We make small robot arms and sell them through dealers to canteens and noodle counters. Dealers now ask for a six-axis arm that works beside the cooks, with a washable cover, its own stand and a noodle basket.

1. Volume: 800 a year. A middle to premium product: cleaning and uptime count for more than the last bit of cost.
2. Reach at least 850 mm from the shoulder's axis to the hand's axis. Payload 4 kg, tool included. It returns to a taught point within 0.1 mm.
3. Base and shoulder turn at 180°/s, the other four joints at 225°/s. Travel each way: at least 240° at base and hand, 135° elsewhere.
4. The bare arm weighs no more than 25 kg, so that two people can place it.
5. The stand's foot fits in 550 x 550 mm. The arm's mounting face lies 500 to 620 mm above the floor and can be raised 10 mm after anchoring.
6. Steam, splashes and starch: IP54. The cover wipes clean and comes off without unbolting the arm.
7. Our control cabinet stays: 48 V fused at 10 A, typically 220 W, a CAN FD bus and two stop lines, which drop 0.5 s after a stop. The loaded arm must not sink when power fails.
8. Tool face to ISO 9409-1-50-4-M6, with 24 V at 1.5 A, four digital inputs, four digital outputs and one analogue input. Cooks change the tool without a spanner.
9. A colour camera at the hand, 4 megapixels or more.
10. The basket holds 1.5 litres, enters a cooker well 185 mm across and is fit for food.
11. No fence: ISO 10218-1 and ISO/TS 15066 apply.
12. We assemble and test here and have a small machine shop. Foundries, forges, moulders, sheet metal and wire shops, extruders, sewing rooms, board assemblers and makers of gears, motors and bearings are within reach.

## Design

**What the shoulder has to hold**

The worst case is the arm stretched out level with 4 kg at the hand. I choose links of 429 and 411.5 mm and a wrist offset of 106 mm, which puts the hand's axis 946 mm from the shoulder's. The load alone makes 4 x 9.81 x 0.946 = 37 N m. With estimated link masses the shoulder, J2, holds about 119 N m.

A basket hangs beyond the hand, however. With the holder level, the load's centre lies about 0.37 m further out and adds 4 x 9.81 x 0.37 = 15 N m, so the true worst case is about 134 N m. The elbow sees about 63 N m and the first wrist joint about 22.

**Six joints from two modules**

One option is to keep the motors low and drive the wrist by belts. Belts would have to cross an elbow that folds by 155°, and would fill the middle that the cables need. I put a complete drive in each joint instead, in two sizes: 120 mm across for J1 to J3 and 90 mm for J4 to J6.

A planetary reducer with 3 arc minutes of play would move the hand 0.74 mm at 850 mm, against 0.1 mm allowed. A strain wave gear avoids that play. With its flexspline held, ratio 100 becomes 101. Its crossed roller bearing carries the link, so no other main bearing is needed.

| | J1, J2 | J3 | J4 to J6 |
|---|---|---|---|
| Worst holding load | 134 N m (J2) | 63 N m | 22 N m (J4) |
| Gear, rated for full life | 87 N m | 87 N m | 24 N m |
| Motor, lifting continuously | 125 N m | 98 N m | 32 N m |
| Peak of the drive | 204 N m | 196 N m | 54 N m |

The motor figures are torque x 101 x 0.75 efficiency; for J2, 1.65 x 101 x 0.75 = 125. At 180°/s its shaft turns at 317 rad/s and generates 0.816 x 0.165 x 317 = 43 V, which leaves 5 V for losses. At 225°/s the same winding would need 53 V, so the elbow gets a faster one of 0.13 N m/A.

The large gear is 110 mm across in a 120 mm housing. A larger one would mean larger housings, and one of them rides at the elbow. But J2 runs at 1.5 times its full-life rating at full stretch, and that stays open.

**Holding still without power**

A plain spring brake must be released against its whole spring force, which is 190 N here. I split the task. A disc is clamped permanently by a wave spring, and light springs push two pins carried on it into a four-toothed ratchet on the motor shaft. A small solenoid then draws back only the pin plate, against less than 2 N.

The friction ring's mean radius is 27.75 mm. With friction values that sum to 0.40 at least, J2 holds 190 x 0.40 x 0.02775 x 101 = 213 N m, or 1.6 times its worst load. The wrist's 27 N spring holds 30 N m. If a pin first lands on a tooth's face, the shaft can turn almost 90° before the next of the four teeth meets it; divided by 101, that is 0.9° at the joint. This is a holding brake: the drives are to stop the arm first, within the cabinet's 0.5 s. If power fails at speed, a tolerance ring lets the ratchet slip first and spares the pins.

**Wires through the middle**

A loom outside the arm would wind round the joints and snag the cover. Each joint therefore has a tube with a 14 mm bore, fixed to its output flange, inside its 18 mm hollow shaft. Power, bus and, up to J5, the stop lines run through it as loose PTFE wires, gripped at both ends so that no twist reaches a plug. At J1 that is 270° over 136 mm, or 1990° per metre; at J6 it is 2700.

The camera's coax is coiled round the trunk in five joints to soften its twist. Each drive board puts the two stop lines on two switches in series, so either line alone cuts the bridge and closes the brake.

An encoder ring on the motor shaft and another on the central tube face one reader. The 19-bit output ring resolves 2π x 946 / 2^19 = 0.011 mm at the hand.

**Housings, links and their processes**

The housings have a barrel, a side port and a cable window. Milling them from solid would turn most of a block into chips. At 2,400 a year of each size, gravity die casting in A356 on a sand core suits them; the core forms rooms, port and cable window in one piece. Bores and seats are machined afterwards.

Links are drawn 6061 tube, 80 x 4 and 60 x 3 mm, on machined spigots with radial screws; a dowel clocks each of these joints. At its thinned and drilled end the upper tube sees about 10 MPa under 134 N m. Even four times that at the holes' edges is under half of 6061-T6's fatigue strength of about 95 MPa, so stiffness sets its size. Flanges and bearing plates are turned, brake plates cut by laser, and caps moulded in ABS. Gears, motors, bearings, encoders, solenoids and camera are bought.

**A cover that must not wind up**

Rigid shells would leave seams at every joint. A jacket fixed at both ends would have to wind 270° at J1: 4.71 x 63 = 297 mm of cloth. I make a loose tube of 14 flat-cut panels in silicone-coated knit, fixed nowhere. Its hem turns with the shoulder and the hand turns under its cuff, so J1 and J6 wind nothing. J2 to J5 need 133 to 171 mm of spare length. One zip from hem to cuff takes the jacket off sideways.

Hand and camera get a silicone hood, which is peeled off once the holder is removed. The arm is sealed beneath the cover: rubber rings over the turning gaps, foam under caps and camera shells, and lip seals at the gears.

**Stand, holder and basket**

A welded column would be simple but fixed in height. Three legs and three short posts in split collars let a worm jack raise the top plate by 12 mm; the collars are then drawn shut. On the floor anchors, 134 N m pulls one bolt with about 134 / 0.387 = 350 N, before the stand's own weight helps.

The tool changer is a stub in a socket with a locating pin and a thumb screw. Below it the holder steps down to a solid bar, which cannot hold liquid over the food. Two dowels carry the basket's moment into that bar. The basket is welded 304 wire and mesh.

**Assembly and service**

Each joint is built and tested on the bench with its own cables, then plugged into its neighbour before the caps go on. The ratchet is pressed on while the output end is still open and the shaft stands on an anvil, so no bearing takes the force. Stand and arm come first, then hand, hood, caps, jacket and tool. For service the zip opens and four screws free a cap, with the drive board directly beneath.

**Check against the brief**

- Reach: met, 946 mm.
- Payload: the drives can move 4 kg at full stretch, J2 with 204 N m against 134, but only briefly. Standing there with the holder level: not shown. Friction in the gear then helps to hold, so J2's motor needs at most 134 / 101 = 1.33 N m of its continuous 1.65, but at standstill one phase can carry 1.41 times the rms current, as if for 1.88. The brake must take over in longer halts, and the motor's heat under the jacket is to be tested.
- Return within 0.1 mm: to be tested.
- Speeds: the motor voltages allow them unloaded; whether 5 V cover the windings' drop under load has to be worked out. Missed where J2 lifts the full load at full stretch: 134 x 3.14 / 0.75 = 560 W is more than the cabinet's 48 x 10 = 480 W, so it must go slower there. Will the buyer accept a slower arm there, up and down? Travel: met joint by joint, 270° at base and hand, 155° at the elbow, 180° elsewhere; limits set on site must keep the arm off its stand.
- Mass: 22.6 kg estimated, to be weighed.
- Foot: met, 490 x 425 mm. Height: met, 560 to 572 mm.
- IP54: to be tested. Cover off without unbolting: met; wiping clean, with its seams and zip, to be tested.
- Cabinet: voltage, bus and stop lines met; 220 W to be measured, and stopping within 0.5 s to be tested with the full load moving down at full stretch. From 180°/s it fails by calculation: 204 - 134 = 70 N m stop 70 x 0.5 / 3.14 = 11 kg m², but the load has 4 x 1.316² = 7 and the links about 6. The controller must cap the speeds of J2 to J4 there, because J2 also has to stop what J3 and J4 swing down. No sinking: missed. J2 can drop 0.9°, about 15 mm at the hand, and J3 and J4 add about 10, before the ratchets catch; then they hold by calculation, with friction to be tested. If power fails as J2 lowers the load at 180°/s, its brake needs 13 x 3.14² / 2 / (213 - 134) = 0.8 rad to stop it, so the speed cap must cover that too. J2 to J6 need friction brakes without a ratchet; room and heat of their stronger coils, and their draw on the cabinet's stop line, have to be worked out.
- Tool face, supply and signals: met, with four M6 on a 50 mm circle, 24 V at 1.5 A and all nine signals. Tool change by hand: met, with one thumb screw.
- Camera: met, 5 megapixels.
- Basket: volume and well met, about 1.7 litres with a rim 166 mm across. Fit for food: 304 throughout, but how well its welds and mesh wash clean is to be tested. The bar, its clamps and the holder's spacer, plate and socket, which are washed with it, are bare aluminium, which alkaline cleaners attack; they must become 304 too, which takes about 0.9 kg more of the payload.
- ISO 10218-1 and ISO/TS 15066: missed at full speed, else to be tested. Contact is sensed only through motor current, and at 180°/s the hand would strike a cook at 3.14 x 0.946 = 3.0 m/s. A scanner must slow the arm while anyone is in reach, to a speed that force measurements allow; whether steam blinds it and whether the cabinet can take its signal must be checked first.
- Cost: not costed.

The weak spots stay open. J2's gear life shortens with constant full-stretch work, to (87 / 134)³ = 27% of its rated span; it has to be worked out for a canteen's day, and may call for a larger gear. The coax is estimated to lose 17 of the 19 dB that its link allows, and it bends tightly at the ends of travel; loss and bending life have to be measured. Travel is limited only in software, so a fault there could overtwist the wires; each joint needs a stop that works without it.

**A brake that drops, an arm too fast**

None of these changes is in the model that follows. Brakes, scanner, speed cap, travel stops, the holder's metal and J2's gear life hold up its release.

design.py (build123d, millimetres) builds the pieces and their assembly, and ends with product, the parts list, where each made piece names the folder of its shop programs. Its other words: bodies: what moves as one, the first standing still; joins: how the copies of a body hold; joints: a tree, each at 0 in the pose drawn; stops: copies that meet at the end of a range; couples: gears, screws, belts and cables; followers: pushed along until they touch; springs: their two ends; order: each copy with the way it comes from, and how far; show: about six seconds of the product at work; stands: false if it is held, hung or bolted down; mounted: what a wall, door or bench holds; slings: cloth or cord fast to two bodies; bends: pressed aside as the other moves; yearly: how many are made in a year; spec: the ratings, loads, sizes and flows of such a product; drives: what moves each axis; tools: tool points with their payload; harnesses: wires and cables with their ends, holds and runs, cut to length; tolerances: datums, sizes and fits that matter, by piece. Part 1 of 4:

FILE: design.py
"""Six-axis collaborative arm in a zipped hygienic jacket, on a three-post pedestal, with a noodle basket."""

import functools
import math
from bisect import bisect
from itertools import accumulate
from types import SimpleNamespace as Sizes

from build123d import *


# ---------------------------------------------------------------- axes and pose
TABLE = 560  # floor to mounting face
SHOULDER_Z, UPPER_ARM, FOREARM = 145, 429, 411.5
UPPER_OFFSET, FORE_OFFSET, WRIST_OFFSET, FLANGE_OFFSET = 146, 130, 106, 113
BASE_YAW = -81
POSE = (26, -34.5, 131, -42.5, 87.5, 15)  # J1 to J6, from the controller's zero
TRAVEL = (270, 180, 155, 180, 180, 270)  # each way; the limits that are set in a cell keep the arm off its pedestal
SPEED = (180, 180, 225, 225, 225, 225)  # degrees a second
HOLDER_CLOCK = -15  # holder against camera


def sin(degrees):
    return math.sin(math.radians(degrees))


def cos(degrees):
    return math.cos(math.radians(degrees))


def polar(r, degrees):
    return r * cos(degrees), r * sin(degrees)


def spaced(count, start=0):
    return [start + k * 360 / count for k in range(count)]


def frame(origin, x, z):
    return Plane(origin=origin, x_dir=x, z_dir=z).location


UP = Vector(0, 0, 1)
AHEAD = Vector(*polar(1, BASE_YAW + POSE[0]))
ASIDE = AHEAD.cross(UP)
UPPER_WAY, FORE_WAY, WRIST_WAY = (UP * cos(sum(POSE[1:k])) + AHEAD * sin(sum(POSE[1:k])) for k in (2, 3, 4))
TOOL_WAY = WRIST_WAY.cross(ASIDE) * sin(POSE[4]) - ASIDE * cos(POSE[4])

# A joint's frame: z along its axis toward the cap, x out of its side port.
AT_BASE = Pos(0, 0, TABLE) * Rot(0, 0, BASE_YAW)
AT_J1 = frame(UP * (TABLE + SHOULDER_Z), ASIDE, UP)
AT_J2 = frame(AT_J1.position + ASIDE * UPPER_OFFSET, UPPER_WAY, ASIDE)
AT_J3 = frame(AT_J2.position + UPPER_WAY * UPPER_ARM, -UPPER_WAY, ASIDE)
AT_ELBOW = frame(AT_J3.position - ASIDE * FORE_OFFSET, FORE_WAY, ASIDE)
AT_J4 = frame(AT_ELBOW.position + FORE_WAY * FOREARM, -FORE_WAY, -ASIDE)
AT_J5 = frame(AT_J4.position + ASIDE * WRIST_OFFSET, -ASIDE, -WRIST_WAY)
AT_J6 = frame(AT_J5.position + WRIST_WAY * WRIST_OFFSET, -WRIST_WAY, -TOOL_WAY)
AT_HAND = frame(AT_J6.position + TOOL_WAY * FLANGE_OFFSET, WRIST_WAY, -TOOL_WAY) * Rot(0, 0, POSE[5])
AT_HOLDER = AT_HAND * Rot(0, 0, HOLDER_CLOCK)

# ---------------------------------------------------------------- features and standard screws
PITCH = {2: 0.4, 3: 0.5, 4: 0.7, 5: 0.8, 6: 1, 8: 1.25, 10: 1.5, 12: 1.75}
CLEAR = {2: 2.4, 3: 3.4, 4: 4.5, 5: 5.5, 6: 6.6, 8: 9, 10: 11, 12: 13}
CAP_HEAD = {2: (3.8, 1.5), 3: (5.5, 2.5), 4: (7, 3), 5: (8.5, 4), 6: (10, 5), 8: (13, 6), 10: (16, 8)}  # ISO 4762: head, key
BUTTON_HEAD = {3: (5.7, 2), 4: (7.6, 2.5), 6: (10.5, 4)}  # ISO 7380
SUNK_HEAD = {3: (6.72, 2), 4: (8.96, 2.5)}  # ISO 10642
DOWN = -UP
STAND, HANG = (Align.CENTER, Align.CENTER, Align.MIN), (Align.CENTER, Align.CENTER, Align.MAX)


def section(*corners, plane=Plane.XZ):
    """A closed outline. A third figure chamfers that corner, or rounds it if it is negative."""
    with BuildSketch(plane) as sketch:
        with BuildLine():
            Polyline(*(c[:2] for c in corners), close=True)
        make_face()
        for x, y, size in (c for c in corners if len(c) > 2):
            corner = sketch.vertices().sort_by_distance((x, y, 0))[0]
            chamfer(corner, size) if size > 0 else fillet(corner, -size)
    return sketch.sketch


def band(inner, outer, low, high):
    return section((inner, low), (outer, low), (outer, high), (inner, high))


def axial(r, z, angles, along):
    return [(Vector(*polar(r, a), z), along) for a in angles]


def radial(r, z, angles, at=Location()):
    return [(Plane(at).from_local_coords((*polar(r, a), z)), -Plane(at).x_dir * cos(a) - Plane(at).y_dir * sin(a)) for a in angles]


def spots(points, z, along):
    return [(Vector(x, y, z), along) for x, y in points]


def drilled(places, d, depth, blind=False, ream=False, bore=None, sink=0):
    """Like holes. places: mouth and direction of each; bore: diameter and depth of a counterbore; sink: diameter of a countersink."""
    return Sizes(places=places, d=d, depth=depth, blind=blind, ream=ream, bore=bore, sink=sink, tap=0)


def tapped(places, m, depth, blind=True, pitch=None, bore=None, run_out=2):
    pitch = pitch or PITCH[m]
    holes = drilled(places, round(m - pitch + 0.01, 1), depth + run_out * pitch * blind, blind, bore=bore)
    holes.tap, holes.pitch, holes.tap_depth = m, pitch, depth
    return holes


def sunk(places, m, depth):
    return drilled(places, CLEAR[m], depth, sink=SUNK_HEAD[m][0])


def drill(*patterns):
    """Cuts hole patterns into the part that is being built."""
    for h in patterns:
        with Locations(*(Plane(origin=at, z_dir=-along) for at, along in h.places)):
            Cylinder(h.d / 2, h.depth, align=HANG, mode=Mode.SUBTRACT)
            if h.blind:
                with Locations((0, 0, -h.depth)):
                    Cone(0, h.d / 2, 0.3 * h.d, align=HANG, mode=Mode.SUBTRACT)
            if h.tap:
                Cylinder(h.tap / 2, h.tap_depth, align=HANG, mode=Mode.SUBTRACT)
            if h.bore:
                Cylinder(h.bore[0] / 2, h.bore[1], align=HANG, mode=Mode.SUBTRACT)
            if h.sink:
                Cone(0, h.sink / 2, h.sink / 2, align=HANG, mode=Mode.SUBTRACT)


def turned(outline, *holes):
    with BuildPart() as piece:
        revolve(outline, Axis.Z)
        drill(*holes)
    return piece.part


def socket_screw(m, length, head, key):
    with BuildPart() as screw:
        revolve(section((0, -length), (m / 2, -length, 0.1 * m), *head, (0, head[-1][1])), Axis.Z)
        with BuildSketch(Plane.XY.offset(head[-1][1])):
            RegularPolygon(key / 2, 6, major_radius=False)
        extrude(amount=-0.4 * m, mode=Mode.SUBTRACT)
    return screw.part


def make_cap_screw(m, length):
    d, key = CAP_HEAD[m]
    return socket_screw(m, length, [(m / 2, 0), (d / 2, 0), (d / 2, m, 0.1 * m)], key)


def make_button_screw(m, length):
    d, key = BUTTON_HEAD[m]
    return socket_screw(m, length, [(m / 2, 0), (d / 2, 0), (d / 2, 0.12 * m), (0.39 * d, 0.39 * m), (0.24 * d, 0.55 * m)], key)


def make_sealing_screw(m, length):
    """The O-ring under its head is left out"""
    return make_button_screw(m, length)


def make_sunk_screw(m, length):
    d, key = SUNK_HEAD[m]
    return socket_screw(m, length, [(m / 2, (m - d) / 2), (d / 2, 0)], key)


def make_set_screw(m, length):
    return socket_screw(m, length, [(m / 2, 0, 0.1 * m)], m / 2)


def make_pin(d, length):
    return turned(section((0, 0), (d / 2, 0, 0.1 * d), (d / 2, length, 0.1 * d), (0, length)))


def make_stud(m, length):
    return turned(section((0, -length), (m / 2, -length, 1), (m / 2, 0, 1), (0, 0)))


STUD, LONG_STUD, STANDOFF_AF = 6, 8, 5.5  # M3 hexagon standoffs


def standoff_depth(length):
    return min(length - 1, 7)


def make_standoff(length, stud=STUD):
    with BuildPart() as standoff:
        with BuildSketch():
            RegularPolygon(STANDOFF_AF / 2, 6, major_radius=False)
        extrude(amount=length)
        Cylinder(1.5, stud, align=HANG)
        with Locations((0, 0, length)):
            Cylinder(1.5, standoff_depth(length), align=HANG, mode=Mode.SUBTRACT)
    return standoff.part


# ---------------------------------------------------------------- joint modules
def joint_sizes(**given):
    j = Sizes(**given)
    j.face = -j.out - j.spigot  # outer face of the output flange
    j.spline = 1 - j.out  # the circular spline seats here
    j.mouth = 3.5 - j.out  # the housing's open end
    j.race = j.spline + j.spline_h  # crossed roller bearing
    j.brim = j.race + j.race_h  # flexspline's brim
    j.plate = j.brim + j.brim_h  # bearing plate
    j.seat = j.plate + j.plate_h  # the gear seats in the housing here
    j.stack = j.seat + j.winding + j.motor_gap  # stator's laminations
    j.stack_top = j.stack + j.stack_h
    j.roof = j.stack_top + j.winding + 1
    j.front_bearing, j.rear_bearing = j.face + j.web + 1, j.seat - 14
    j.room_r = j.r - 4
    j.lip, j.lip_r = j.rim + 5.5, j.r - 2.7  # the cap's pilot
    j.floor = j.port_x - j.spigot - 0.5  # of the side port's socket
    j.lead_z = j.stack_top + j.winding / 2 - 0.5
    return j


LARGE = joint_sizes(
    name="Large", r=60, rim=59, top=78, corner=14, out=75, port_r=57, port_x=71, spigot_r=52, spigot=10, web=5,
    m=4, count=12, ring_screw=10, ring_at=5.5, spline_screw=16, spline_clock=3.75, gear_screw=35,
    gear=25, gear_r=55, gear_pcr=51, spline_r=42.5, spline_pcr=38.5, teeth_r=32, race_r=43, spline_h=12, race_h=19, brim_h=3, plate_h=5, wave_h=8,
    journal_r=15, bearing_r=21, stator_r=38, air_r=28, stack_h=18, winding=5, motor_gap=2, window_x=43, hollow_x=39, feed_pad=2.5,
    snap_w=2.3, snap_t=1.5, bore_groove=0.6, key_d=4, key_l=10, key_at=3.5,
    board_r=53, cap_post=35, flare=30, tube_r=40, tube_wall=4, tube_lap=20, tube_screw=10, amps=10, rated=87, peak=204)
SMALL = joint_sizes(
    name="Small", r=45, rim=44, top=66, corner=11, out=53, port_r=42, port_x=53, spigot_r=38, spigot=8, web=3.5,
    m=3, count=8, ring_screw=10, ring_at=4.4, spline_screw=12, spline_clock=11.25, gear_screw=25,
    gear=17, gear_r=40, gear_pcr=37, spline_r=30, spline_pcr=27, teeth_r=22, race_r=30, spline_h=8, race_h=14, brim_h=2, plate_h=3, wave_h=4.5,
    journal_r=12.5, bearing_r=18.5, stator_r=25, air_r=17.5, stack_h=14, winding=4, motor_gap=1, window_x=28, hollow_x=35, feed_pad=0.75,
    snap_w=1.75, snap_t=1.2, bore_groove=0.5, key_d=3, key_l=8, key_at=3,
    board_r=39, cap_post=25, flare=22, tube_r=30, tube_wall=3, tube_lap=16, tube_screw=8, amps=3.5, rated=24, peak=54)
GEAR_RATIO = 100
RATIO = GEAR_RATIO + 1  # the flexspline stands and the circular spline turns
GEAR_EFFICIENCY, OVERLOAD = 0.75, 2  # a drive gives twice its lasting current while it speeds up
# N m an ampere (rms) of each winding. At full speed they generate 43, 42 and 39 V between two leads, which the 48 V rail covers.
WINDINGS = {"Large": 0.165, "Elbow": 0.13, "Small": 0.12}
MOTORS = ("Large", "Large", "Elbow", "Small", "Small", "Small")
GEAR_SCREWS, TUBE_SCREWS, SPLINE_COUNT = spaced(12, 15), spaced(8, 22.5), 16
SLIP, PILOT = 0.03, 0.01  # a side, off spigots and off what centres the gear
SNAP_W, SNAP_T, SNAP_PLAY, SHAFT_GROOVE = 2.3, 1.5, 0.05, 0.4  # snap rings of types SB (bore) and SW (shaft)
KEY_ANGLE, KEY_FIT = 90, 0.02  # a dowel in each spigot enters a notch in its socket: it clocks the link and lines up the screws
BEARING_W = 7
CORD, GROOVE_W, GROOVE_DEPTH = 1.2, 1.6, 0.95  # O-rings
SHAFT_BORE_R, TUBE_R, TUBE_BORE_R, TUBE_SEAT_R, TUBE_TOP = 9, 8.5, 7, 8, 34
DECK, DECK_HOLE_R, BRAKE_FLOOR = 3.9, 24, -0.8
POST_R, POSTS = 34.5, (30, 115, 245, 330)
EAR_R, EARS = 35, (68, 160, 200, 292)  # the brake's own screws
WINDOW_W, WINDOW_LOW, WINDOW_HIGH = 22, -13, 26
GAP_RING_W, GAP_RING_T = 6, 1.8
GAP_GROOVE = Sizes(width=2, depth=0.8, play=0.2)  # at the foot of the seat; a bead inside the gap ring drops into it
AT_PORT = frame((0, 0, 0), UP, (1, 0, 0))  # z out of the side port


def ring_angles(j):
    return spaced(j.count, 180 / j.count)


def spline_places(j, z):
    return axial(j.spline_pcr, z, spaced(SPLINE_COUNT, j.spline_clock), UP)


def key_hole(j, r, z, depth, at=Location(), blind=False):
    return drilled(radial(r, z, [KEY_ANGLE], at), j.key_d - KEY_FIT, depth, blind=blind, ream=True)


def notch_size(j):
    return j.key_d + KEY_FIT, j.key_at + j.key_d / 2 + 0.5


def key_notch(j, mouth, r):
    """The room of the dowel in a socket of outer radius r; z points out of its mouth."""
    width, depth = notch_size(j)
    return mouth * Rot(0, 0, KEY_ANGLE) * Solid.make_box(7, width, depth, Plane((r - 6, -width / 2, -depth)))


def deck_holes(j):
    places = axial(POST_R, DECK, POSTS, DOWN) + axial(EAR_R, DECK, EARS, DOWN)
    return [tapped(places, 3, DECK - j.roof, blind=False), tapped(spots(SINK_SCREWS, DECK, DOWN), 3, 7)] if j is LARGE else [tapped(places, 3, 7)]


def housing_holes(j):
    return Sizes(
        gear=tapped(axial(j.gear_pcr, j.seat, GEAR_SCREWS, UP), j.m, 2 * j.m + 1.2),
        leads=drilled([(Vector(j.window_x, 0, j.lead_z), Vector(-1, 0, 0))], 8 if j is LARGE else 6, j.window_x - j.stator_r + 3),
        ring=sunk(radial(j.port_r, j.port_x - j.ring_at, ring_angles(j), AT_PORT), j.m, j.port_r - j.spigot_r + 0.5))


def housing_skin(j, stock=0):
    with BuildPart() as skin:
        with Locations((0, 0, j.mouth - stock)):
            Cylinder(j.r, j.lip - j.mouth + 2 * stock, rotation=(0, 0, 180), align=STAND)
        with Locations(AT_PORT):
            Cylinder(j.port_r, j.port_x + stock, align=STAND)
        fillet(skin.edges().filter_by(GeomType.BSPLINE), 1.5)
    return skin.part


def housing_room(j, stock=0):
    """All that is hollow; stock is left on the faces that are machined."""
    with BuildPart() as room:
        with Locations(AT_PORT * Pos(0, 0, j.hollow_x)):
            Cylinder(j.spigot_r - 2, j.port_x + stock - j.hollow_x, align=STAND)
        Cylinder(j.r, 4 * j.r, rotation=(0, 0, 180), mode=Mode.SUBTRACT)
        with Locations(AT_PORT * Pos(0, 0, j.floor + stock)):
            Cylinder(j.spigot_r - stock, j.port_x - j.floor, align=STAND)
        if stock:
            cored = j.stator_r - stock - j.feed_pad  # the pad feeds the deck as it freezes, and is bored away
            bores = [(j.gear_r - stock, j.mouth - stock), (j.gear_r - stock, j.seat - stock, -3), (cored, j.seat - stock), (cored, j.roof - stock, -1.5)]
            bores += [(min(DECK_HOLE_R - stock, cored - 2), z) for z in (j.roof - stock, DECK + stock)]
        else:
            bores = [(j.gear_r, j.mouth), (j.gear_r, j.seat), (j.stator_r, j.seat), (j.stator_r, j.stack_top), (j.stator_r - 1, j.stack_top)]
            bores += [(j.stator_r - 1, j.roof), (DECK_HOLE_R, j.roof)] if j is LARGE else []
            bores += [(DECK_HOLE_R, BRAKE_FLOOR), (POCKET_R, BRAKE_FLOOR), (POCKET_R, DECK)]
        if j is LARGE:  # a cored moat round the motor saves weight
            bores += [(j.window_x, DECK + stock), (j.window_x, j.seat + 15, -4), (j.room_r, j.seat + 15, -4)]
        else:
            bores += [(j.room_r, DECK + stock, -2) if stock else (j.room_r, DECK)]
        revolve(section((0, j.mouth - stock), *bores, (j.room_r, j.lip + stock), (0, j.lip + stock)), Axis.Z)
        with BuildSketch(Plane.YZ.offset(j.window_x + 2 * (j is LARGE))):  # cable way from the port to the board
            with Locations((0, (WINDOW_LOW + WINDOW_HIGH) / 2)):
                RectangleRounded(WINDOW_W, WINDOW_HIGH - WINDOW_LOW, 5)
        extrude(amount=j.port_x - j.window_x - 3)
    return room.part


def housing(j):
    with BuildPart() as case:
        add(housing_skin(j))
        add(housing_room(j), mode=Mode.SUBTRACT)
        seat, shoulder = j.r - GAP_RING_T, j.mouth + GAP_RING_W
        revolve(band(seat, j.r + 1, j.mouth, shoulder), Axis.Z, mode=Mode.SUBTRACT)
        revolve(band(seat - GAP_GROOVE.depth, j.r + 1, shoulder - GAP_GROOVE.width, shoulder), Axis.Z, mode=Mode.SUBTRACT)
        revolve(section((j.lip_r, j.rim), (j.r + 1, j.rim), (j.r + 1, j.lip), (j.lip_r - 0.4, j.lip), (j.lip_r, j.lip - 0.4)), Axis.Z, mode=Mode.SUBTRACT)
        for place, r in ((Pos(0, 0, j.mouth), j.gear_r), (Pos(0, 0, j.seat), j.stator_r), (AT_PORT * Pos(0, 0, j.port_x) * Rot(180, 0, 0), j.spigot_r)):
            with Locations(place):  # lead-ins
                Cone(r + 0.5, r - 0.5, 1, align=STAND, mode=Mode.SUBTRACT)
        add(key_notch(j, AT_PORT * Pos(0, 0, j.port_x), j.port_r), mode=Mode.SUBTRACT)
        drill(*vars(housing_holes(j)).values(), *deck_holes(j))
    return case.part


def make_large_housing():
    return housing(LARGE)


def make_small_housing():
    return housing(SMALL)


def flange_groove_r(j):
    return j.teeth_r + 1.6


def flange_section(j):
    collar, boss, floor = 2.5 - j.out, j.front_bearing + BEARING_W, j.face + j.web
    return section(
        (TUBE_SEAT_R, j.face, 0.3), (j.spigot_r - SLIP, j.face, 0.5), (j.spigot_r - SLIP, -j.out), (j.port_r, -j.out, 0.3), (j.port_r, collar),
        (j.spline_r, collar), (j.spline_r, j.spline), (j.bearing_r + 2.3, j.spline), (j.bearing_r + 2.3, boss), (j.bearing_r + PILOT, boss, 0.4), (j.bearing_r + PILOT, floor), (TUBE_SEAT_R, floor))


def flange_holes(j):
    return Sizes(
        spline=drilled(spline_places(j, j.face), CLEAR[j.m], j.spline - j.face, bore=(2 * j.m, j.m + 0.4)),
        ring=tapped(radial(j.spigot_r, -j.out - j.ring_at, ring_angles(j)), j.m, j.ring_screw - j.port_r + j.spigot_r + 1.2),
        key=key_hole(j, j.spigot_r, -j.out - j.key_at, j.key_l - j.port_r + j.spigot_r + 1.2, blind=True))


def output_flange(j):
    with BuildPart() as flange:
        revolve(flange_section(j), Axis.Z)
        r = flange_groove_r(j)
        revolve(band(r - GROOVE_W / 2, r + GROOVE_W / 2, j.spline - GROOVE_DEPTH, j.spline), Axis.Z, mode=Mode.SUBTRACT)
        drill(*vars(flange_holes(j)).values())
    return flange.part


def make_large_output_flange():
    return output_flange(LARGE)


def make_small_output_flange():
    return output_flange(SMALL)


def plate_groove_r(j):
    return j.race_r + 3.1


def plate_hub_end(j):
    return j.rear_bearing - SNAP_T - 2


def plate_section(j):
    hub, seal, lip, end = j.bearing_r + 2.3, j.journal_r + 5, j.bearing_r - 1.7, plate_hub_end(j)
    return section(
        (j.bearing_r, end, 0.4), (hub, end, 0.3), (hub, j.plate), (j.gear_r - PILOT, j.plate, 0.3), (j.gear_r - PILOT, j.seat, 0.5),
        (seal, j.seat, 0.5), (seal, j.seat - 4), (lip, j.seat - 4), (lip, j.rear_bearing + BEARING_W), (j.bearing_r, j.rear_bearing + BEARING_W))


# The rear bearing locates the shaft against the wave generator's thrust, 165 N either way: each of its rings lies between a shoulder and a snap ring.
def bore_groove(j):
    return Sizes(r=j.bearing_r + j.bore_groove, low=j.rear_bearing - SNAP_T - SNAP_PLAY, width=round(SNAP_T + 2 * SNAP_PLAY, 2))


def shaft_groove(j):
    return Sizes(r=j.journal_r - SHAFT_GROOVE, low=j.rear_bearing + BEARING_W - SNAP_PLAY, width=round(j.snap_t + 2 * SNAP_PLAY, 2))


def snap_ring(inner, width, low, thickness, gap):
    with BuildPart() as ring:
        revolve(band(inner, inner + width, low, low + thickness), Axis.Z, 360 - gap)
    return ring.part


def make_bore_snap_ring(j):
    return snap_ring(bore_groove(j).r - SNAP_W, SNAP_W, j.rear_bearing - SNAP_T, SNAP_T, 18)


def make_shaft_snap_ring(j):
    return snap_ring(shaft_groove(j).r, j.snap_w, j.rear_bearing + BEARING_W, j.snap_t, 10)


def plate_holes(j):
    return drilled(axial(j.gear_pcr, j.plate, GEAR_SCREWS, UP), CLEAR[j.m], j.plate_h)


def bearing_plate(j):
    with BuildPart() as plate:
        revolve(plate_section(j), Axis.Z)
        r = plate_groove_r(j)
        revolve(band(r - GROOVE_W / 2, r + GROOVE_W / 2, j.plate, j.plate + GROOVE_DEPTH), Axis.Z, mode=Mode.SUBTRACT)
        groove = bore_groove(j)
        revolve(band(j.bearing_r - 1, groove.r, groove.low, groove.low + groove.width), Axis.Z, mode=Mode.SUBTRACT)
        drill(plate_holes(j))
    return plate.part


def make_large_bearing_plate():
    return bearing_plate(LARGE)


def make_small_bearing_plate():
    return bearing_plate(SMALL)


RATCHET_Z, RATCHET_T, RATCHET_BORE_R, FLATS = 11.3, 1.9, 11, 20.6
RATCHET_HUB_Z, RATCHET_HUB_R = 4.7, 12.7
LIMITER = Sizes(r=10.25, low=5.8, groove=6.3, width=6, grip=0.02)  # tolerance ring in the ratchet's hub
CLIP_Z, CLIP_T, CLIP_GROOVE_R = RATCHET_Z + RATCHET_T, 1.2, 10.5  # DIN 471 22 x 1.2
SHAFT_TOP, JOURNAL_PRESS, WAVE_PRESS, RATCHET_PLAY = 17.5, 0.005, 0.015, 0.06  # the press holds the wave generator, bored H6, against its own thrust


def wave_flat(j):
    return j.journal_r + 0.3


def shaft_section(j, stock=0):
    """stock is left on the seats that are ground."""
    journal, wave = j.journal_r + JOURNAL_PRESS + stock, j.journal_r + 1 + WAVE_PRESS + stock
    collar, rotor, end = j.journal_r + 1.8, j.journal_r - 0.52, RATCHET_BORE_R - RATCHET_PLAY
    neck = [(rotor, j.stack_top + 3, 0.5), (12, j.stack_top + 3), (12, RATCHET_HUB_Z)] if j is LARGE else [(rotor, RATCHET_HUB_Z, 0.3)]
    return section(
        (SHAFT_BORE_R, j.front_bearing, 0.3), (journal, j.front_bearing, 0.4), (journal, j.front_bearing + BEARING_W), (wave, j.front_bearing + BEARING_W, 0.3),
        (wave, j.race - 0.5), (collar, j.race - 0.5), (collar, j.rear_bearing), (journal, j.rear_bearing), (journal, j.stack - 2, 0.2), (rotor, j.stack - 2),
        *neck, (end, RATCHET_HUB_Z), (end, SHAFT_TOP, 0.3), (SHAFT_BORE_R, SHAFT_TOP, 0.3))


def motor_shaft(j):
    with BuildPart() as shaft:
        revolve(shaft_section(j), Axis.Z)
        revolve(band(CLIP_GROOVE_R, 13, CLIP_Z, CLIP_Z + CLIP_T + 0.1), Axis.Z, mode=Mode.SUBTRACT)
        revolve(band(LIMITER.r, 13, LIMITER.low, LIMITER.low + LIMITER.groove), Axis.Z, mode=Mode.SUBTRACT)
        groove = shaft_groove(j)
        revolve(band(groove.r, j.journal_r + 1, groove.low, groove.low + groove.width), Axis.Z, mode=Mode.SUBTRACT)
        with Locations(*((0, side * (FLATS / 2 - RATCHET_PLAY + 2), CLIP_Z) for side in (-1, 1))):  # flats drive the encoder ring
            Box(24, 4, 10, align=STAND, mode=Mode.SUBTRACT)
        with Locations(*((0, side * (wave_flat(j) - SLIP + 2), j.race - 0.5) for side in (-1, 1))):  # and the wave generator
            Box(24, 4, 20, align=HANG, mode=Mode.SUBTRACT)
    return shaft.part


def make_large_motor_shaft():
    return motor_shaft(LARGE)


def make_small_motor_shaft():
    return motor_shaft(SMALL)


def central_tube_section(j):
    """It runs clear of the motor shaft. Its upper shoulder carries the output encoder's ring."""
    foot, head = TUBE_SEAT_R - SLIP, TUBE_SEAT_R - RING_PLAY
    return section((TUBE_BORE_R, j.face), (foot, j.face, 0.3), (foot, j.face + j.web), (TUBE_R, j.face + j.web), (TUBE_R, OUTPUT_RING_Z), (head, OUTPUT_RING_Z),
                   (head, TUBE_TOP, 0.3), (TUBE_BORE_R, TUBE_TOP, 0.4))


def make_large_central_tube():
    return turned(central_tube_section(LARGE))


def make_small_central_tube():
    return turned(central_tube_section(SMALL))


def gap_ring_section(j):
    seat, top, low = j.r - GAP_RING_T - 0.3, j.mouth + GAP_RING_W, 0.5 - j.out
    bead, flank = seat - GAP_GROOVE.depth, top - GAP_GROOVE.width + GAP_GROOVE.play
    return section((j.port_r + 0.15, low), (j.r + 0.3, low, 0.8), (j.r + 0.3, top), (bead, top, 0.8), (bead, flank), (seat, flank), (seat, low + 1.5), (j.port_r + 0.15, low + 1.5))


def make_large_gap_ring():
    return turned(gap_ring_section(LARGE))


def make_small_gap_ring():
    return turned(gap_ring_section(SMALL))


# ---- strain wave gear of hat type in its sealed crossed roller bearing, bought as a set; round and without teeth
def roller_size(j):
    return j.race_h / 5


def make_flexspline(j):
    r = j.teeth_r
    hat = section((r - 0.4, j.spline + 1), (r + 0.1, j.spline + 1), (r + 0.1, j.plate - 1), (j.race_r + 1, j.plate - 1), (j.race_r + 1, j.brim), (j.gear_r - PILOT, j.brim),
                  (j.gear_r - PILOT, j.plate), (j.race_r + 1, j.plate), (j.race_r + 1, j.plate - 0.5), (r - 0.4, j.plate - 0.5))
    return turned(hat, drilled(axial(j.gear_pcr, j.brim, GEAR_SCREWS, UP), CLEAR[j.m], j.brim_h))


def make_circular_spline(j):
    return turned(band(j.teeth_r + 0.2, j.spline_r - PILOT, j.spline, j.race), drilled(spline_places(j, j.spline), j.m, j.spline_h))


def make_wave_generator(j):
    top = j.race - 0.5
    with BuildPart() as cam:
        revolve(section((0, top - j.wave_h), (j.teeth_r - 0.5, top - j.wave_h, 0.4), (j.teeth_r - 0.5, top, 0.4), (j.teeth_r - 2, top), (j.teeth_r - 2, top - 1),
                        (j.teeth_r - 5, top - 1), (j.teeth_r - 5, top), (0, top)), Axis.Z)
        extrude(Pos(0, 0, top) * keyed_bore(j.journal_r + 1, 2 * wave_flat(j)), -j.wave_h, mode=Mode.SUBTRACT)
    return cam.part


def make_outer_race(j):
    r, mid, vee = j.race_r + 0.1, j.race + j.race_h / 2, roller_size(j)
    ring = section((r, j.race), (j.gear_r - PILOT, j.race), (j.gear_r - PILOT, j.brim), (r, j.brim), (r, mid + vee - 0.1), (j.race_r + vee, mid), (r, mid - vee + 0.1))
    return turned(ring, drilled(axial(j.gear_pcr, j.race, GEAR_SCREWS, UP), CLEAR[j.m], j.race_h))


def make_inner_race(j):
    """With the ring of crossed rollers"""
    r, mid, vee = j.race_r - 0.1, j.race + j.race_h / 2, roller_size(j)
    return turned(section((j.teeth_r + 1, j.race), (r, j.race), (r, mid - vee - 0.05), (j.race_r + vee - 0.05, mid), (r, mid + vee + 0.05), (r, j.brim - 0.3), (j.teeth_r + 1, j.brim - 0.3)))


def raceway(r):
    return [(r, BEARING_W / 2 + 1.2), (r - 0.6, BEARING_W / 2), (r, BEARING_W / 2 - 1.2)]


def make_bearing_inner(j):
    land = j.journal_r + 1.9
    return turned(section((j.journal_r, 0), (land, 0), *raceway(land)[::-1], (land, BEARING_W), (j.journal_r, BEARING_W)))


def make_bearing_outer(j):
    """With its balls and seals"""
    shield, ring = j.journal_r + 1.95, j.bearing_r - 1.9
    return turned(section((shield, 0.3), (ring, 0.3), (ring, 0), (j.bearing_r, 0), (j.bearing_r, BEARING_W), (ring, BEARING_W), (ring, BEARING_W - 0.3), (shield, BEARING_W - 0.3), *raceway(shield)))


def waved_ring(outer, width, strip, gap, waves):
    """A wave spring in its gap. Its crests stand 0.15 into what they press on."""
    with BuildPart() as wave:
        for angle in range(0, 361, 45):
            low = (gap + 0.3 - strip) * (1 - cos(angle)) / 2 - 0.15
            add(Rot(0, 0, angle / waves) * band(outer - width, outer, low, low + strip))
        loft()
    with BuildPart() as ring:
        with PolarLocations(0, waves):
            add(wave.part)
    return ring.part


def make_wave_washer(j):
    return waved_ring(j.bearing_r - 0.3, 3, 0.3, j.front_bearing - j.face - j.web, 3)


def make_shaft_seal(j):
    r = j.journal_r
    return turned(section((r + 4, 0), (r + 5.05, 0), (r + 5.05, 4), (r + 0.6, 4), (r - 0.15, 1), (r + 0.5, 0.4), (r + 1.5, 0.4), (r + 1.5, 3), (r + 4, 3)))


def make_o_ring(r, cord=CORD):
    with BuildPart() as ring:
        Torus(r, cord / 2)
    return ring.part


GROMMET_IN, GROMMET_L, COAX_D, COAX_OFF = 1, 6, 0.81, 3.4
GRIPS = {"Large": 3.7, "Small": 2.9, "Hand": 2.6, "Coax": COAX_D}  # bores of grommets and clips; the trunks are 3.85, 3.05 and 2.75 across
TRUNKS = ("Large", "Large", "Small", "Small", "Small", "Hand")  # the one that passes each joint


def make_grommet(trunk):
    """It grips the trunk in its middle and the camera's coax beside it."""
    return turned(band(GRIPS[trunk] / 2, TUBE_BORE_R + 0.1, 0, GROMMET_L), drilled(spots([(0, -COAX_OFF)], 0, UP), COAX_D, GROMMET_L))


def make_tube_bush():
    """It keeps the wires off the central tube's lip."""
    bore, seat = TUBE_BORE_R - 0.7, TUBE_BORE_R + 0.04
    return turned(section((bore, -4), (seat, -4, 0.3), (seat, 0), (TUBE_R, 0), (TUBE_R, 1.5), (bore, 1.5, -1.4)))


# ---- frameless motor, bought
def make_stator(j):
    with BuildPart() as stack:
        revolve(band(j.air_r, j.stator_r - 0.025, j.stack, j.stack_top), Axis.Z)
        with Locations((0, 0, j.stack)), PolarLocations(j.air_r, 18):
            Box(2.4, 1.2, j.stack_h, align=STAND, mode=Mode.SUBTRACT)  # slot mouths
    return stack.part


def make_windings(j):
    inner, outer = j.air_r + 1.3, j.stator_r - 2
    with BuildPart() as coils:
        for root, end in ((j.stack, j.stack - j.winding), (j.stack_top, j.stack_top + j.winding)):
            revolve(section((inner, root), (outer, root), (outer, end, 1), (inner, end, 1)), Axis.Z)
    return coils.part


def make_rotor(j):
    with BuildPart() as rotor:
        revolve(band(j.journal_r - 0.5, j.air_r - 0.6, j.stack - 2, j.stack_top + 2), Axis.Z)
        with Locations((0, 0, j.stack - 2)), PolarLocations(j.air_r - 0.6, 20):
            Box(4, 0.5, j.stack_h + 4, align=STAND, mode=Mode.SUBTRACT)  # between the magnets
    return rotor.part


# ---- pin brake, drawn released. It is a holding brake, which closes once the drives have stopped the arm.
# If it closes at speed, the ratchet slips on its tolerance ring until the disc has come up to speed, so that the pins take the blow of the ratchet alone, 0.2 J.
SHEET, BRAKE_PLATE_T, DISC_T, SLIDER_T, FRICTION_T, SHIM_T = 1.21, 1.9, 2.28, 2.66, 0.5, 0.3
DISC_R, DISC_HOLE_R, PRELOAD_R, PRELOAD_HOLE_R = 31, 13.7, 30.3, 25
POCKET_R, FRICTION_R = DISC_R + 0.2, DISC_R - 0.5
PRELOADS = {"Large": Sizes(strip=0.55, waves=4, newtons=190), "Elbow": Sizes(strip=0.4, waves=4, newtons=105), "Small": Sizes(strip=0.4, waves=3, newtons=27)}
DISC_Z = BRAKE_FLOOR + FRICTION_T
DISC_TOP = DISC_Z + DISC_T
SLIDER_R, SLIDER_Z = 27.5, 6.2
SLIDER_TOP = SLIDER_Z + SLIDER_T
GUIDE_R, GUIDES, CATCH_R, CATCHES = 21.7, spaced(4, 45), 17.4, (90, 270)
GUIDE_D, BRAKE_PIN_D, PIN_HEAD_R, PIN_PRESS = 4.5, 4, 2.75, 0.015
RATCHET_ROOT_R, RATCHET_TIP_R, RELEASE_GAP = 14.5, 17.7, 0.5  # the teeth pass 1.2 inside the guide pins' heads
PIVOT_X, PIVOT_Z, PIVOT_D, PIVOT_L = 24, 13.6, 2, 57
FORK_W, FORK_TOP, FORK_LOW, BRIDGE = 52.4, 16.4, 10.3, (-29.5, -21.5)
LUG_Y, LUG_W, LUG_TOP = 26.7, 7, 16.9
# Springs, weight and friction ask 1.2 N of the solenoid at the start of its stroke and 1.8 N at the end.
SOLENOID_X, SOLENOID_Z, SOLENOID_AXIS, SOLENOID_SCREWS, SOLENOID_OHMS, STROKE = -27, 33, 7.8, (-5, 5), 120, 4
YOKE_W, YOKE_H, YOKE_T, COIL_R, PLUNGER_R, PLUNGER_KNOB_R, POLE = 14, 22, 1.2, 6.5, 3, 1.5, (-7, -3)  # the pole is a cone of 60 degrees
TAB_X, TAB_W, TAB_TOP, TAB_SLOT = SOLENOID_X - SOLENOID_AXIS, 12, 43, 4  # the slots set the release gap
LIFT = STROKE * PIVOT_X / (PIVOT_X - SOLENOID_X)
SPRING = Sizes(wire=0.35, outer=5.5, coils=7, free=9, fitted=SLIDER_Z - DISC_TOP)


def disc_holes():
    return drilled(axial(GUIDE_R, DISC_TOP, GUIDES, DOWN), BRAKE_PIN_D, DISC_T, ream=True)


def make_brake_disc():
    return turned(band(DISC_HOLE_R, DISC_R, DISC_Z, DISC_TOP), disc_holes())


def make_friction_ring():
    return turned(band(PRELOAD_HOLE_R, FRICTION_R, 0, FRICTION_T))


def make_preload_washer(name):
    return waved_ring(FRICTION_R, 5, PRELOADS[name].strip, DECK - SHIM_T - DISC_TOP, PRELOADS[name].waves)


def make_brake_shim():
    return turned(band(PRELOAD_HOLE_R, DISC_R, DECK - SHIM_T, DECK))


def slider_holes():
    return [drilled(axial(CATCH_R, SLIDER_TOP, CATCHES, DOWN), BRAKE_PIN_D, SLIDER_T, ream=True), drilled(axial(GUIDE_R, SLIDER_TOP, GUIDES, DOWN), GUIDE_D + 0.3, SLIDER_T)]


def make_sliding_plate():
    return turned(band(DISC_HOLE_R, SLIDER_R, SLIDER_Z, SLIDER_TOP), *slider_holes())


def guide_pin_section(stock=0):
    stub, shank, head = BRAKE_PIN_D / 2 + PIN_PRESS + stock, GUIDE_D / 2, SLIDER_TOP + LIFT - DISC_Z
    return section((0, 0), (stub, 0, 0.15 + stock), (stub, DISC_T), (shank, DISC_T), (shank, head), (PIN_HEAD_R, head), (PIN_HEAD_R, head + 0.7), (0, head + 0.7))


def make_guide_pin():
    return turned(guide_pin_section())


def catch_pin_section(stock=0):
    shank, top = BRAKE_PIN_D / 2 + PIN_PRESS + stock, RATCHET_Z - RELEASE_GAP - SLIDER_Z
    return section((0, -1.5), (PIN_HEAD_R, -1.5), (PIN_HEAD_R, 0), (shank, 0), (shank, top, 0.15 + stock), (0, top))


def make_catch_pin():
    return turned(catch_pin_section())


def make_brake_spring():
    return turned(band(SPRING.outer / 2 - SPRING.wire, SPRING.outer / 2, 0, SPRING.fitted))


def keyed_bore(r=RATCHET_BORE_R, flats=FLATS):
    with BuildSketch() as bore:
        Circle(r)
        Rectangle(3 * r, flats, mode=Mode.INTERSECT)
    return bore.sketch


def ratchet_outline():
    with BuildSketch() as wheel:
        Circle(RATCHET_ROOT_R)
        with PolarLocations(0, 4, start_angle=45):
            Polygon((13, -3), (RATCHET_TIP_R, -1.6), (RATCHET_TIP_R, 1.6), (13, 3), align=None)
        fillet(wheel.vertices().filter_by(lambda v: min(abs(v.X), abs(v.Y)) > 1 and math.hypot(v.X, v.Y) < RATCHET_ROOT_R + 0.1), 2.3)
    return wheel.sketch


def ratchet_section(stock=0):
    """Before the teeth are milled; stock is left in the bore, which is ground."""
    bore, rim = RATCHET_BORE_R - stock, RATCHET_TIP_R + 0.3
    return section((bore, RATCHET_HUB_Z, 0.5 + stock), (RATCHET_HUB_R, RATCHET_HUB_Z, 0.2), (RATCHET_HUB_R, RATCHET_Z, -0.5), (rim, RATCHET_Z), (rim, CLIP_Z), (bore, CLIP_Z))


def make_ratchet():
    with BuildPart() as ratchet:
        revolve(ratchet_section(), Axis.Z)
        extrude(ratchet_outline(), CLIP_Z, mode=Mode.INTERSECT)
    return ratchet.part


def make_tolerance_ring():
    """Its waves are drawn solid"""
    low = LIMITER.low + (LIMITER.groove - LIMITER.width) / 2
    with BuildPart() as ring:
        add(snap_ring(LIMITER.r - LIMITER.grip, RATCHET_BORE_R - LIMITER.r + 2 * LIMITER.grip, low, LIMITER.width, 6))
        with Locations((0, 0, low)), PolarLocations(RATCHET_BORE_R + 0.6, 18, -3):
            Cylinder(1.1, LIMITER.width, align=STAND, mode=Mode.SUBTRACT)
    return ring.part


def preload_outline():
    """The flat part, up to where its three lugs bend."""
    ears = [(POST_R, a) for a in POSTS] + [(EAR_R, a) for a in EARS]
    with BuildSketch() as flat:
        Circle(PRELOAD_R)
        for r, angle in ears:
            with Locations(Rot(0, 0, angle) * Pos(r - 3, 0)):
                SlotCenterToCenter(6, 8)
        with Locations(*((PIVOT_X, side * (LUG_Y - BRAKE_PLATE_T - 6)) for side in (-1, 1))):
            Rectangle(LUG_W, 12)
        with Locations((TAB_X + BRAKE_PLATE_T + 2, 0)):
            Rectangle(4, TAB_W)
        Circle(PRELOAD_HOLE_R, mode=Mode.SUBTRACT)
        with Locations(*(polar(*ear) for ear in ears)):
            Circle(CLEAR[3] / 2, mode=Mode.SUBTRACT)
    return flat.sketch


def upstand(inner, top, plane):
    """Section of a lug that is bent up from the preload plate."""
    t, face = math.copysign(BRAKE_PLATE_T, inner), DECK + BRAKE_PLATE_T
    return section((inner - 1.5 * t, DECK), (inner + t, DECK, -2 * abs(t)), (inner + t, top), (inner, top), (inner, face, -abs(t)), (inner - 1.5 * t, face), plane=plane)


def pivot_holes():
    return drilled([(Vector(PIVOT_X, side * (LUG_Y + BRAKE_PLATE_T), PIVOT_Z), Vector(0, -side, 0)) for side in (-1, 1)], PIVOT_D + 0.05, BRAKE_PLATE_T)


def make_fork_pivot():
    return turned(band(0, PIVOT_D / 2, 0, PIVOT_L))


def make_preload_plate():
    with BuildPart() as plate:
        extrude(Pos(0, 0, DECK) * preload_outline(), BRAKE_PLATE_T)
        for side in (-1, 1):
            extrude(upstand(side * LUG_Y, LUG_TOP, Plane.YZ.offset(PIVOT_X)), LUG_W / 2, both=True)
        extrude(upstand(TAB_X, TAB_TOP, Plane.XZ), TAB_W / 2, both=True)
        with BuildSketch(Plane.YZ.offset(TAB_X)), Locations(*((0, SOLENOID_Z + dz) for dz in SOLENOID_SCREWS)):
            SlotOverall(TAB_SLOT, CLEAR[2], rotation=90)
        extrude(amount=-BRAKE_PLATE_T, mode=Mode.SUBTRACT)
        drill(pivot_holes())
    return plate.part


def fork_arm():
    """An arm from the side, below its bend."""
    below, nose = FORK_TOP - 2 * SHEET, SLIDER_TOP
    with BuildSketch() as arm:
        Polygon((BRIDGE[0], FORK_LOW), (PIVOT_X, FORK_LOW), (PIVOT_X, 2 * PIVOT_Z - FORK_LOW), (0, 2 * PIVOT_Z - FORK_LOW), (BRIDGE[1] + 3, below), (BRIDGE[0], below), align=None)
        with Locations((PIVOT_X, PIVOT_Z)):
            Circle(PIVOT_Z - FORK_LOW)
            Circle(PIVOT_D / 2 + 0.1, mode=Mode.SUBTRACT)
        with Locations((0, nose + 3)):
            Circle(3)
    return arm.sketch


def make_brake_fork():
    y, below = FORK_W / 2, FORK_TOP - 3 * SHEET
    with BuildPart() as fork:
        bridge = section((-y, below), (-y, FORK_TOP, -2 * SHEET), (y, FORK_TOP, -2 * SHEET), (y, below), (y - SHEET, below), (y - SHEET, FORK_TOP - SHEET, -SHEET),
                         (SHEET - y, FORK_TOP - SHEET, -SHEET), (SHEET - y, below), plane=Plane.YZ.offset(sum(BRIDGE) / 2))
        extrude(bridge, (BRIDGE[1] - BRIDGE[0]) / 2, both=True)
        for side in (-1, 1):
            extrude(Plane.XZ.offset(side * (y - SHEET / 2)) * fork_arm(), SHEET / 2, both=True)
    return fork.part


def make_solenoid_frame():
    """With its coil. The origin lies on the plunger's axis, amid the frame."""
    with BuildPart() as yoke:
        back, end = -SOLENOID_AXIS, YOKE_H / 2
        half = [(back, end), (COIL_R + 0.2, end), (COIL_R + 0.2, end - YOKE_T), (back + YOKE_T, end - YOKE_T)]
        extrude(section(*half, *((x, -z) for x, z in half[::-1])), YOKE_W / 2, both=True)
        Cylinder(COIL_R, YOKE_H - 2 * YOKE_T)
        revolve(section((0, -end), (0.85, -end), (0.85, POLE[0]), (PLUNGER_R + 0.05, POLE[1] - 0.1), (PLUNGER_R + 0.05, end), (0, end)), Axis.Z, mode=Mode.SUBTRACT)
        drill(drilled([(Vector(back, 0, z), Vector(1, 0, 0)) for z in SOLENOID_SCREWS], 2, YOKE_T))
    return yoke.part


def make_solenoid_plunger():
    """The knob on its push rod presses the fork. It meets the frame at the end of the stroke, so that the plunger is captive in every pose."""
    tip, knob, head = FORK_TOP - SOLENOID_Z, -YOKE_H / 2 - STROKE, YOKE_H / 2 + 1
    return turned(section((0, tip), (PLUNGER_KNOB_R, tip, -1.35), (PLUNGER_KNOB_R, knob), (0.75, knob), (0.75, POLE[0]), (PLUNGER_R, POLE[1]), (PLUNGER_R, head),
                          (PLUNGER_R + 1.5, head), (PLUNGER_R + 1.5, head + 0.6), (0, head + 0.6)))


# ---- encoders, drive board and cap
READER_POST, BOARD_POST, BOARD_T = 16, 6, 1.6
READER_Z = DECK + BRAKE_PLATE_T + READER_POST
STEADY_Z, STEADY_T, STEADY_R = READER_Z + 1, 3.04, 17.5  # the steady centres the output ring under its sensor
HUB_R, STEADY_BORE_R, STEADY_BEARING_W = 10, 13.5, 4  # ball bearing 6704
BOARD_Z = STEADY_Z + STEADY_T + BOARD_POST
BOARD_TOP = BOARD_Z + BOARD_T
OUTPUT_RING_Z, RING_PLAY, TRACK_Z, READER_R, READER_LEAD = SHAFT_TOP + 0.5, 0.02, 20, 24, 212
MOTOR_HUB_R, MOTOR_GRUB_Z, OUTPUT_GRUB_Z = 16, 15.9, 21.4  # a set screw holds each ring; a straight key reaches both through the side port
CAP_WALL, GASKET_T, GASKET_SET = 2.2, 3, 2.1  # the cap has 0.8 of play on its pilot, for the scatter of moulding


def grub_hole(outer, inner, z):
    return drilled(radial(outer, z, [0]), 2, outer - inner + 0.2)


def make_motor_encoder_ring():
    low, rim = CLIP_Z + CLIP_T, TRACK_Z - 3
    with BuildPart() as ring:
        revolve(section((0, low), (MOTOR_HUB_R, low), (MOTOR_HUB_R, rim), (20, rim), (20, TRACK_Z), (15.2, TRACK_Z), (15.2, SHAFT_TOP), (0, SHAFT_TOP)), Axis.Z)
        extrude(keyed_bore(), TRACK_Z, mode=Mode.SUBTRACT)
        drill(grub_hole(MOTOR_HUB_R, RATCHET_BORE_R, MOTOR_GRUB_Z))
    return ring.part


def make_output_encoder_ring():
    top = STEADY_Z + STEADY_BEARING_W + 0.7
    ring = section((TUBE_SEAT_R, OUTPUT_RING_Z), (14.5, OUTPUT_RING_Z), (14.5, TRACK_Z), (HUB_R, TRACK_Z), (HUB_R, top, 0.4), (TUBE_SEAT_R, top))
    return turned(ring, grub_hole(HUB_R, TUBE_SEAT_R, OUTPUT_GRUB_Z))


def steady_outline(stock=0):
    with BuildSketch() as spider:
        Circle(STEADY_R)
        for angle in POSTS:
            with Locations(Rot(0, 0, angle) * Pos(POST_R - 10, 0)):
                SlotCenterToCenter(20, 9)
        Circle(STEADY_BORE_R - stock, mode=Mode.SUBTRACT)
        with Locations(*(polar(POST_R, a) for a in POSTS)):  # it finds its place on the hub before it is screwed down
            Circle(1.8, mode=Mode.SUBTRACT)
    return spider.sketch


def make_tube_steady():
    with BuildPart() as steady:
        extrude(Pos(0, 0, STEADY_Z) * steady_outline(), STEADY_T)
        with Locations((0, 0, STEADY_Z + STEADY_T)):
            Cone(STEADY_BORE_R - 0.3, STEADY_BORE_R + 0.3, 0.6, align=HANG, mode=Mode.SUBTRACT)
    return steady.part


def make_steady_bearing_inner():
    return turned(band(HUB_R, HUB_R + 1.1, STEADY_Z, STEADY_Z + STEADY_BEARING_W))


def make_steady_bearing_outer():
    """With its balls and shields"""
    return turned(band(HUB_R + 1.15, STEADY_BORE_R + 0.01, STEADY_Z, STEADY_Z + STEADY_BEARING_W))

def make_encoder_reader():
    with BuildPart() as reader:
        with BuildSketch(Plane.XY.offset(READER_Z)):
            Circle(READER_R)
            for angle in POSTS:
                with Locations(Rot(0, 0, angle) * Pos(POST_R - 7, 0)):
                    SlotCenterToCenter(14, 8)
            Circle(HUB_R + 1.5, mode=Mode.SUBTRACT)
            with Locations(*(polar(POST_R, a) for a in POSTS)):
                Circle(1.6, mode=Mode.SUBTRACT)
            with Locations((SOLENOID_X - 2.5, 0)):
                Rectangle(20, YOKE_W + 2, mode=Mode.SUBTRACT)
        extrude(amount=1)
        with Locations((0, 17.8, READER_Z), (0, -13.2, READER_Z)):  # a sensor over each track
            Box(3, 3, 1.2, align=HANG)
    return reader.part


def make_circlip():
    with BuildPart() as clip:
        with BuildSketch(Plane.XY.offset(CLIP_Z)):
            with Locations((-0.5, 0)):
                Circle(CLIP_GROOVE_R + 2.3)
            with Locations((12.6, -2.9), (12.6, 2.9)):
                Circle(2.1)
                Circle(1, mode=Mode.SUBTRACT)
            Circle(CLIP_GROOVE_R, mode=Mode.SUBTRACT)
            with Locations((12, 0)):
                Rectangle(8, 1.8, mode=Mode.SUBTRACT)
        extrude(amount=CLIP_T)
    return clip.part


def drive_board(j):
    with BuildPart() as board:
        with BuildSketch():
            Circle(j.board_r)
            Circle(TUBE_SEAT_R + 1, mode=Mode.SUBTRACT)
            with Locations((SOLENOID_X - 3.5, 0)):
                RectangleRounded(22, YOKE_W + 1.5, 1.5, mode=Mode.SUBTRACT)
            with Locations((j.board_r, 0)):  # wires pass here
                RectangleRounded(20, WINDOW_W, 3, mode=Mode.SUBTRACT)
            with Locations(polar(36, READER_LEAD)):
                Circle(5.5, mode=Mode.SUBTRACT)
            with Locations(*(polar(POST_R, a) for a in POSTS)):
                Circle(1.6, mode=Mode.SUBTRACT)
        extrude(amount=BOARD_T)
    return board.part


MOTOR_SOCKET, SOCKET_PEGS = (21.2, -32.6), ((2.3, -8), (2.3, 8))  # Mega-Fit, 20 A a pin


def make_large_drive_board():
    with BuildPart() as board:
        add(drive_board(LARGE))
        with Locations(MOTOR_SOCKET), Locations(*SOCKET_PEGS):
            Hole(1.5)
    return board.part


def make_small_drive_board():
    return drive_board(SMALL)


# In a large joint a Z section leads the bridge's 3 W from under the board to the housing's deck, at 3.7 K a watt.
SINK_X, SINK_W, SINK_WEB, SINK_TOE, SINK_NOSE, SINK_T = -1, 16, (-36, -31.5), -43, -19, 4
SINK_SCREWS = [(SINK_X + dx, -39.6) for dx in (-4, 4)]
PAD_T, PAD_SET = 1.5, 1.1
SINK_TOP = BOARD_Z - PAD_SET


def sink_corners():
    """Its section, as y and z."""
    back, front = SINK_WEB
    return [(SINK_TOE, DECK), (front, DECK), (front, SINK_TOP - SINK_T), (SINK_NOSE, SINK_TOP - SINK_T), (SINK_NOSE, SINK_TOP), (back, SINK_TOP), (back, DECK + SINK_T), (SINK_TOE, DECK + SINK_T)]


def sink_holes():
    return drilled(spots(SINK_SCREWS, DECK + SINK_T, DOWN), CLEAR[3], SINK_T)


def make_heat_bridge():
    with BuildPart() as sink:
        extrude(section(*sink_corners(), plane=Plane.YZ.offset(SINK_X)), SINK_W / 2, both=True)
        drill(sink_holes())
    return sink.part


def make_thermal_pad():
    with BuildPart() as pad:
        with Locations((SINK_X, (SINK_WEB[0] + SINK_NOSE) / 2, SINK_TOP)):
            Box(SINK_W, SINK_NOSE - SINK_WEB[0], PAD_T, align=STAND)
    return pad.part


def cap_floor(j):
    return BOARD_TOP + j.cap_post


P_CLIP = Sizes(post=POSTS[1], way=-50, reach=7.5, wall=1, width=6, above=8)  # each sits between the two standoffs of one post of the cap


def p_clip_seat(j, side):
    """The trunk's clip (1) or the coax's (-1)."""
    return Pos(*polar(POST_R, side * P_CLIP.post), cap_floor(j) - P_CLIP.above - 2 * P_CLIP.wall) * Rot(0, 0, side * P_CLIP.way)


def make_p_clip(cable):
    r = GRIPS[cable] / 2 + P_CLIP.wall
    with BuildPart() as clip:
        with BuildSketch(Plane.XZ):
            with Locations((P_CLIP.reach, 0)):
                Rectangle(P_CLIP.reach + P_CLIP.width / 2, 2 * P_CLIP.wall, align=(Align.MAX, Align.MIN))
            with Locations((P_CLIP.reach, r)):
                Circle(r)
                Circle(GRIPS[cable] / 2, mode=Mode.SUBTRACT)
        extrude(amount=P_CLIP.width / 2, both=True)
        Hole(1.6)
    return clip.part


def cap_body(j, wall=0):
    """The cap's outside, or with a wall its inside; the screws' wells open outward on the small one."""
    low, floor = j.rim + GASKET_SET, cap_floor(j) + 2 * (not wall)
    with BuildPart() as body:
        revolve(section((0, low), (j.r - wall, low), (j.r - wall - 0.5, j.top - wall, wall - j.corner), (0, j.top - wall)), Axis.Z)
        with BuildSketch(Plane.XY.offset(floor)):
            for angle in POSTS:
                with Locations(Rot(0, 0, angle) * Pos(POST_R + 6 * (j is SMALL), 0)):
                    width = 7 + 4 * bool(wall)
                    SlotCenterToCenter(12, width) if j is SMALL else Circle(width / 2)
        extrude(amount=j.top - floor + 1, taper=-3, mode=Mode.SUBTRACT)
    return body.part


def cap(j):
    with BuildPart() as lid:
        add(cap_body(j))
        add(cap_body(j, CAP_WALL), mode=Mode.SUBTRACT)
        drill(drilled(axial(POST_R, cap_floor(j), POSTS, UP), CLEAR[3], 2))
    return lid.part


def make_large_cap():
    return cap(LARGE)


def make_small_cap():
    return cap(SMALL)


def make_large_cap_gasket():
    return turned(band(LARGE.lip_r, LARGE.r, 0, GASKET_T))


def make_small_cap_gasket():
    return turned(band(SMALL.lip_r, SMALL.r, 0, GASKET_T))


# ---------------------------------------------------------------- base and links
BASE_R, BASE_TOP, BASE_PAD, BOLT_R, BOLTS = 89, SHOULDER_Z - LARGE.out, 8, 75, spaced(4, 45)
BASE_CONE = 15.5  # the foot rises to this height
BASE_WEB = (10, 16)
INLET, INLET_WAY_R = (-37.5, 0), 14  # the socket looks down through the top plate, so that its lead stays clear of the jacket
AT_INLET = AT_BASE * Pos(*INLET, BASE_WEB[0]) * Rot(0, 0, 90)
BASE_WASHER = Sizes(bore=10.5, d=18, t=1.6)  # ISO 7092
EARTH, EARTH_LUG = (0, 28), 0.8
DOWEL_SEAT = 5.98  # grips a 6 mm dowel
DOWEL_R, DOWELS, DOWEL_SLOT, DOWEL_DEPTH = 66, (90, 270), (6.05, 9), 10  # a round hole and a slot


def base_section(stock=0):
    j, floor = LARGE, BASE_TOP - LARGE.spigot - 0.5
    if stock:
        top = [(j.port_r + 1.2, BASE_TOP + stock), (j.spigot_r - 1.6, BASE_TOP + stock)]
    else:
        top = [(j.port_r + 1.45, floor - 2), (j.port_r, floor - 2), (j.port_r, BASE_TOP), (j.spigot_r, BASE_TOP, 0.5), (j.spigot_r, floor), (j.spigot_r - 2, floor)]
    return section((0, BASE_WEB[0]), (52, BASE_WEB[0], -3), (53, -stock), (BASE_R + stock / 30, -stock), (BASE_R - 0.2, 5, -2), (59.3, BASE_CONE, -3), *top,
                   (j.spigot_r - 3.2, BASE_WEB[1], -3), (0, BASE_WEB[1]))


def base_holes():
    return Sizes(
        bolts=drilled(axial(BOLT_R, BASE_CONE, BOLTS, DOWN), CLEAR[10], BASE_CONE, bore=(20, BASE_CONE - BASE_PAD)),
        dowel=drilled(axial(DOWEL_R, 0, DOWELS[:1], UP), 6, DOWEL_DEPTH, blind=True, ream=True),
        inlet=tapped(spots([INLET], BASE_WEB[0], UP), 16, BASE_WEB[1] - BASE_WEB[0], blind=False, pitch=1.5),
        earth=tapped(spots([EARTH], BASE_WEB[0], UP), 4, BASE_WEB[1] - BASE_WEB[0], blind=False),
        ring=sunk(radial(LARGE.port_r, BASE_TOP - LARGE.ring_at, ring_angles(LARGE)), LARGE.m, 5.5))


def make_base():
    with BuildPart() as base:
        revolve(base_section(), Axis.Z)
        drill(*vars(base_holes()).values())
        with BuildSketch(), Locations(polar(DOWEL_R, DOWELS[1])):
            RectangleRounded(*DOWEL_SLOT, 2.4)
        extrude(amount=DOWEL_DEPTH, mode=Mode.SUBTRACT)
        add(key_notch(LARGE, Pos(0, 0, BASE_TOP), LARGE.port_r), mode=Mode.SUBTRACT)
    return base.part


def make_base_washer():
    return turned(band(BASE_WASHER.bore / 2, BASE_WASHER.d / 2, 0, BASE_WASHER.t))


def make_inlet_socket():
    with BuildPart() as socket:
        revolve(section((0, -6), (7, -6), (7, -18), (8.5, -18), (8.5, -3), (8, -3), (8, 7), (0, 7)), Axis.Z)
        with BuildSketch():
            RegularPolygon(10, 6, major_radius=False)
        extrude(amount=-4)
    return socket.part


def tube_seat_r(j):
    return j.tube_r - j.tube_wall + 0.25


def flare_section(j):
    """Joins a side port to a link tube"""
    end, seat, bore = j.flare + j.tube_lap, tube_seat_r(j) - SLIP, j.tube_r - j.tube_screw
    return section((j.port_r - j.ring_screw, -j.spigot, 0.5), (j.spigot_r - SLIP, -j.spigot, 0.5), (j.spigot_r - SLIP, 0), (j.port_r, 0), (j.port_r, 3, -4), (j.tube_r, j.flare - 4, -10),
                   (j.tube_r, j.flare), (seat, j.flare), (seat, end, 0.5), (bore, end, 0.5), (bore, j.flare - 4), (j.port_r - j.ring_screw, 4))
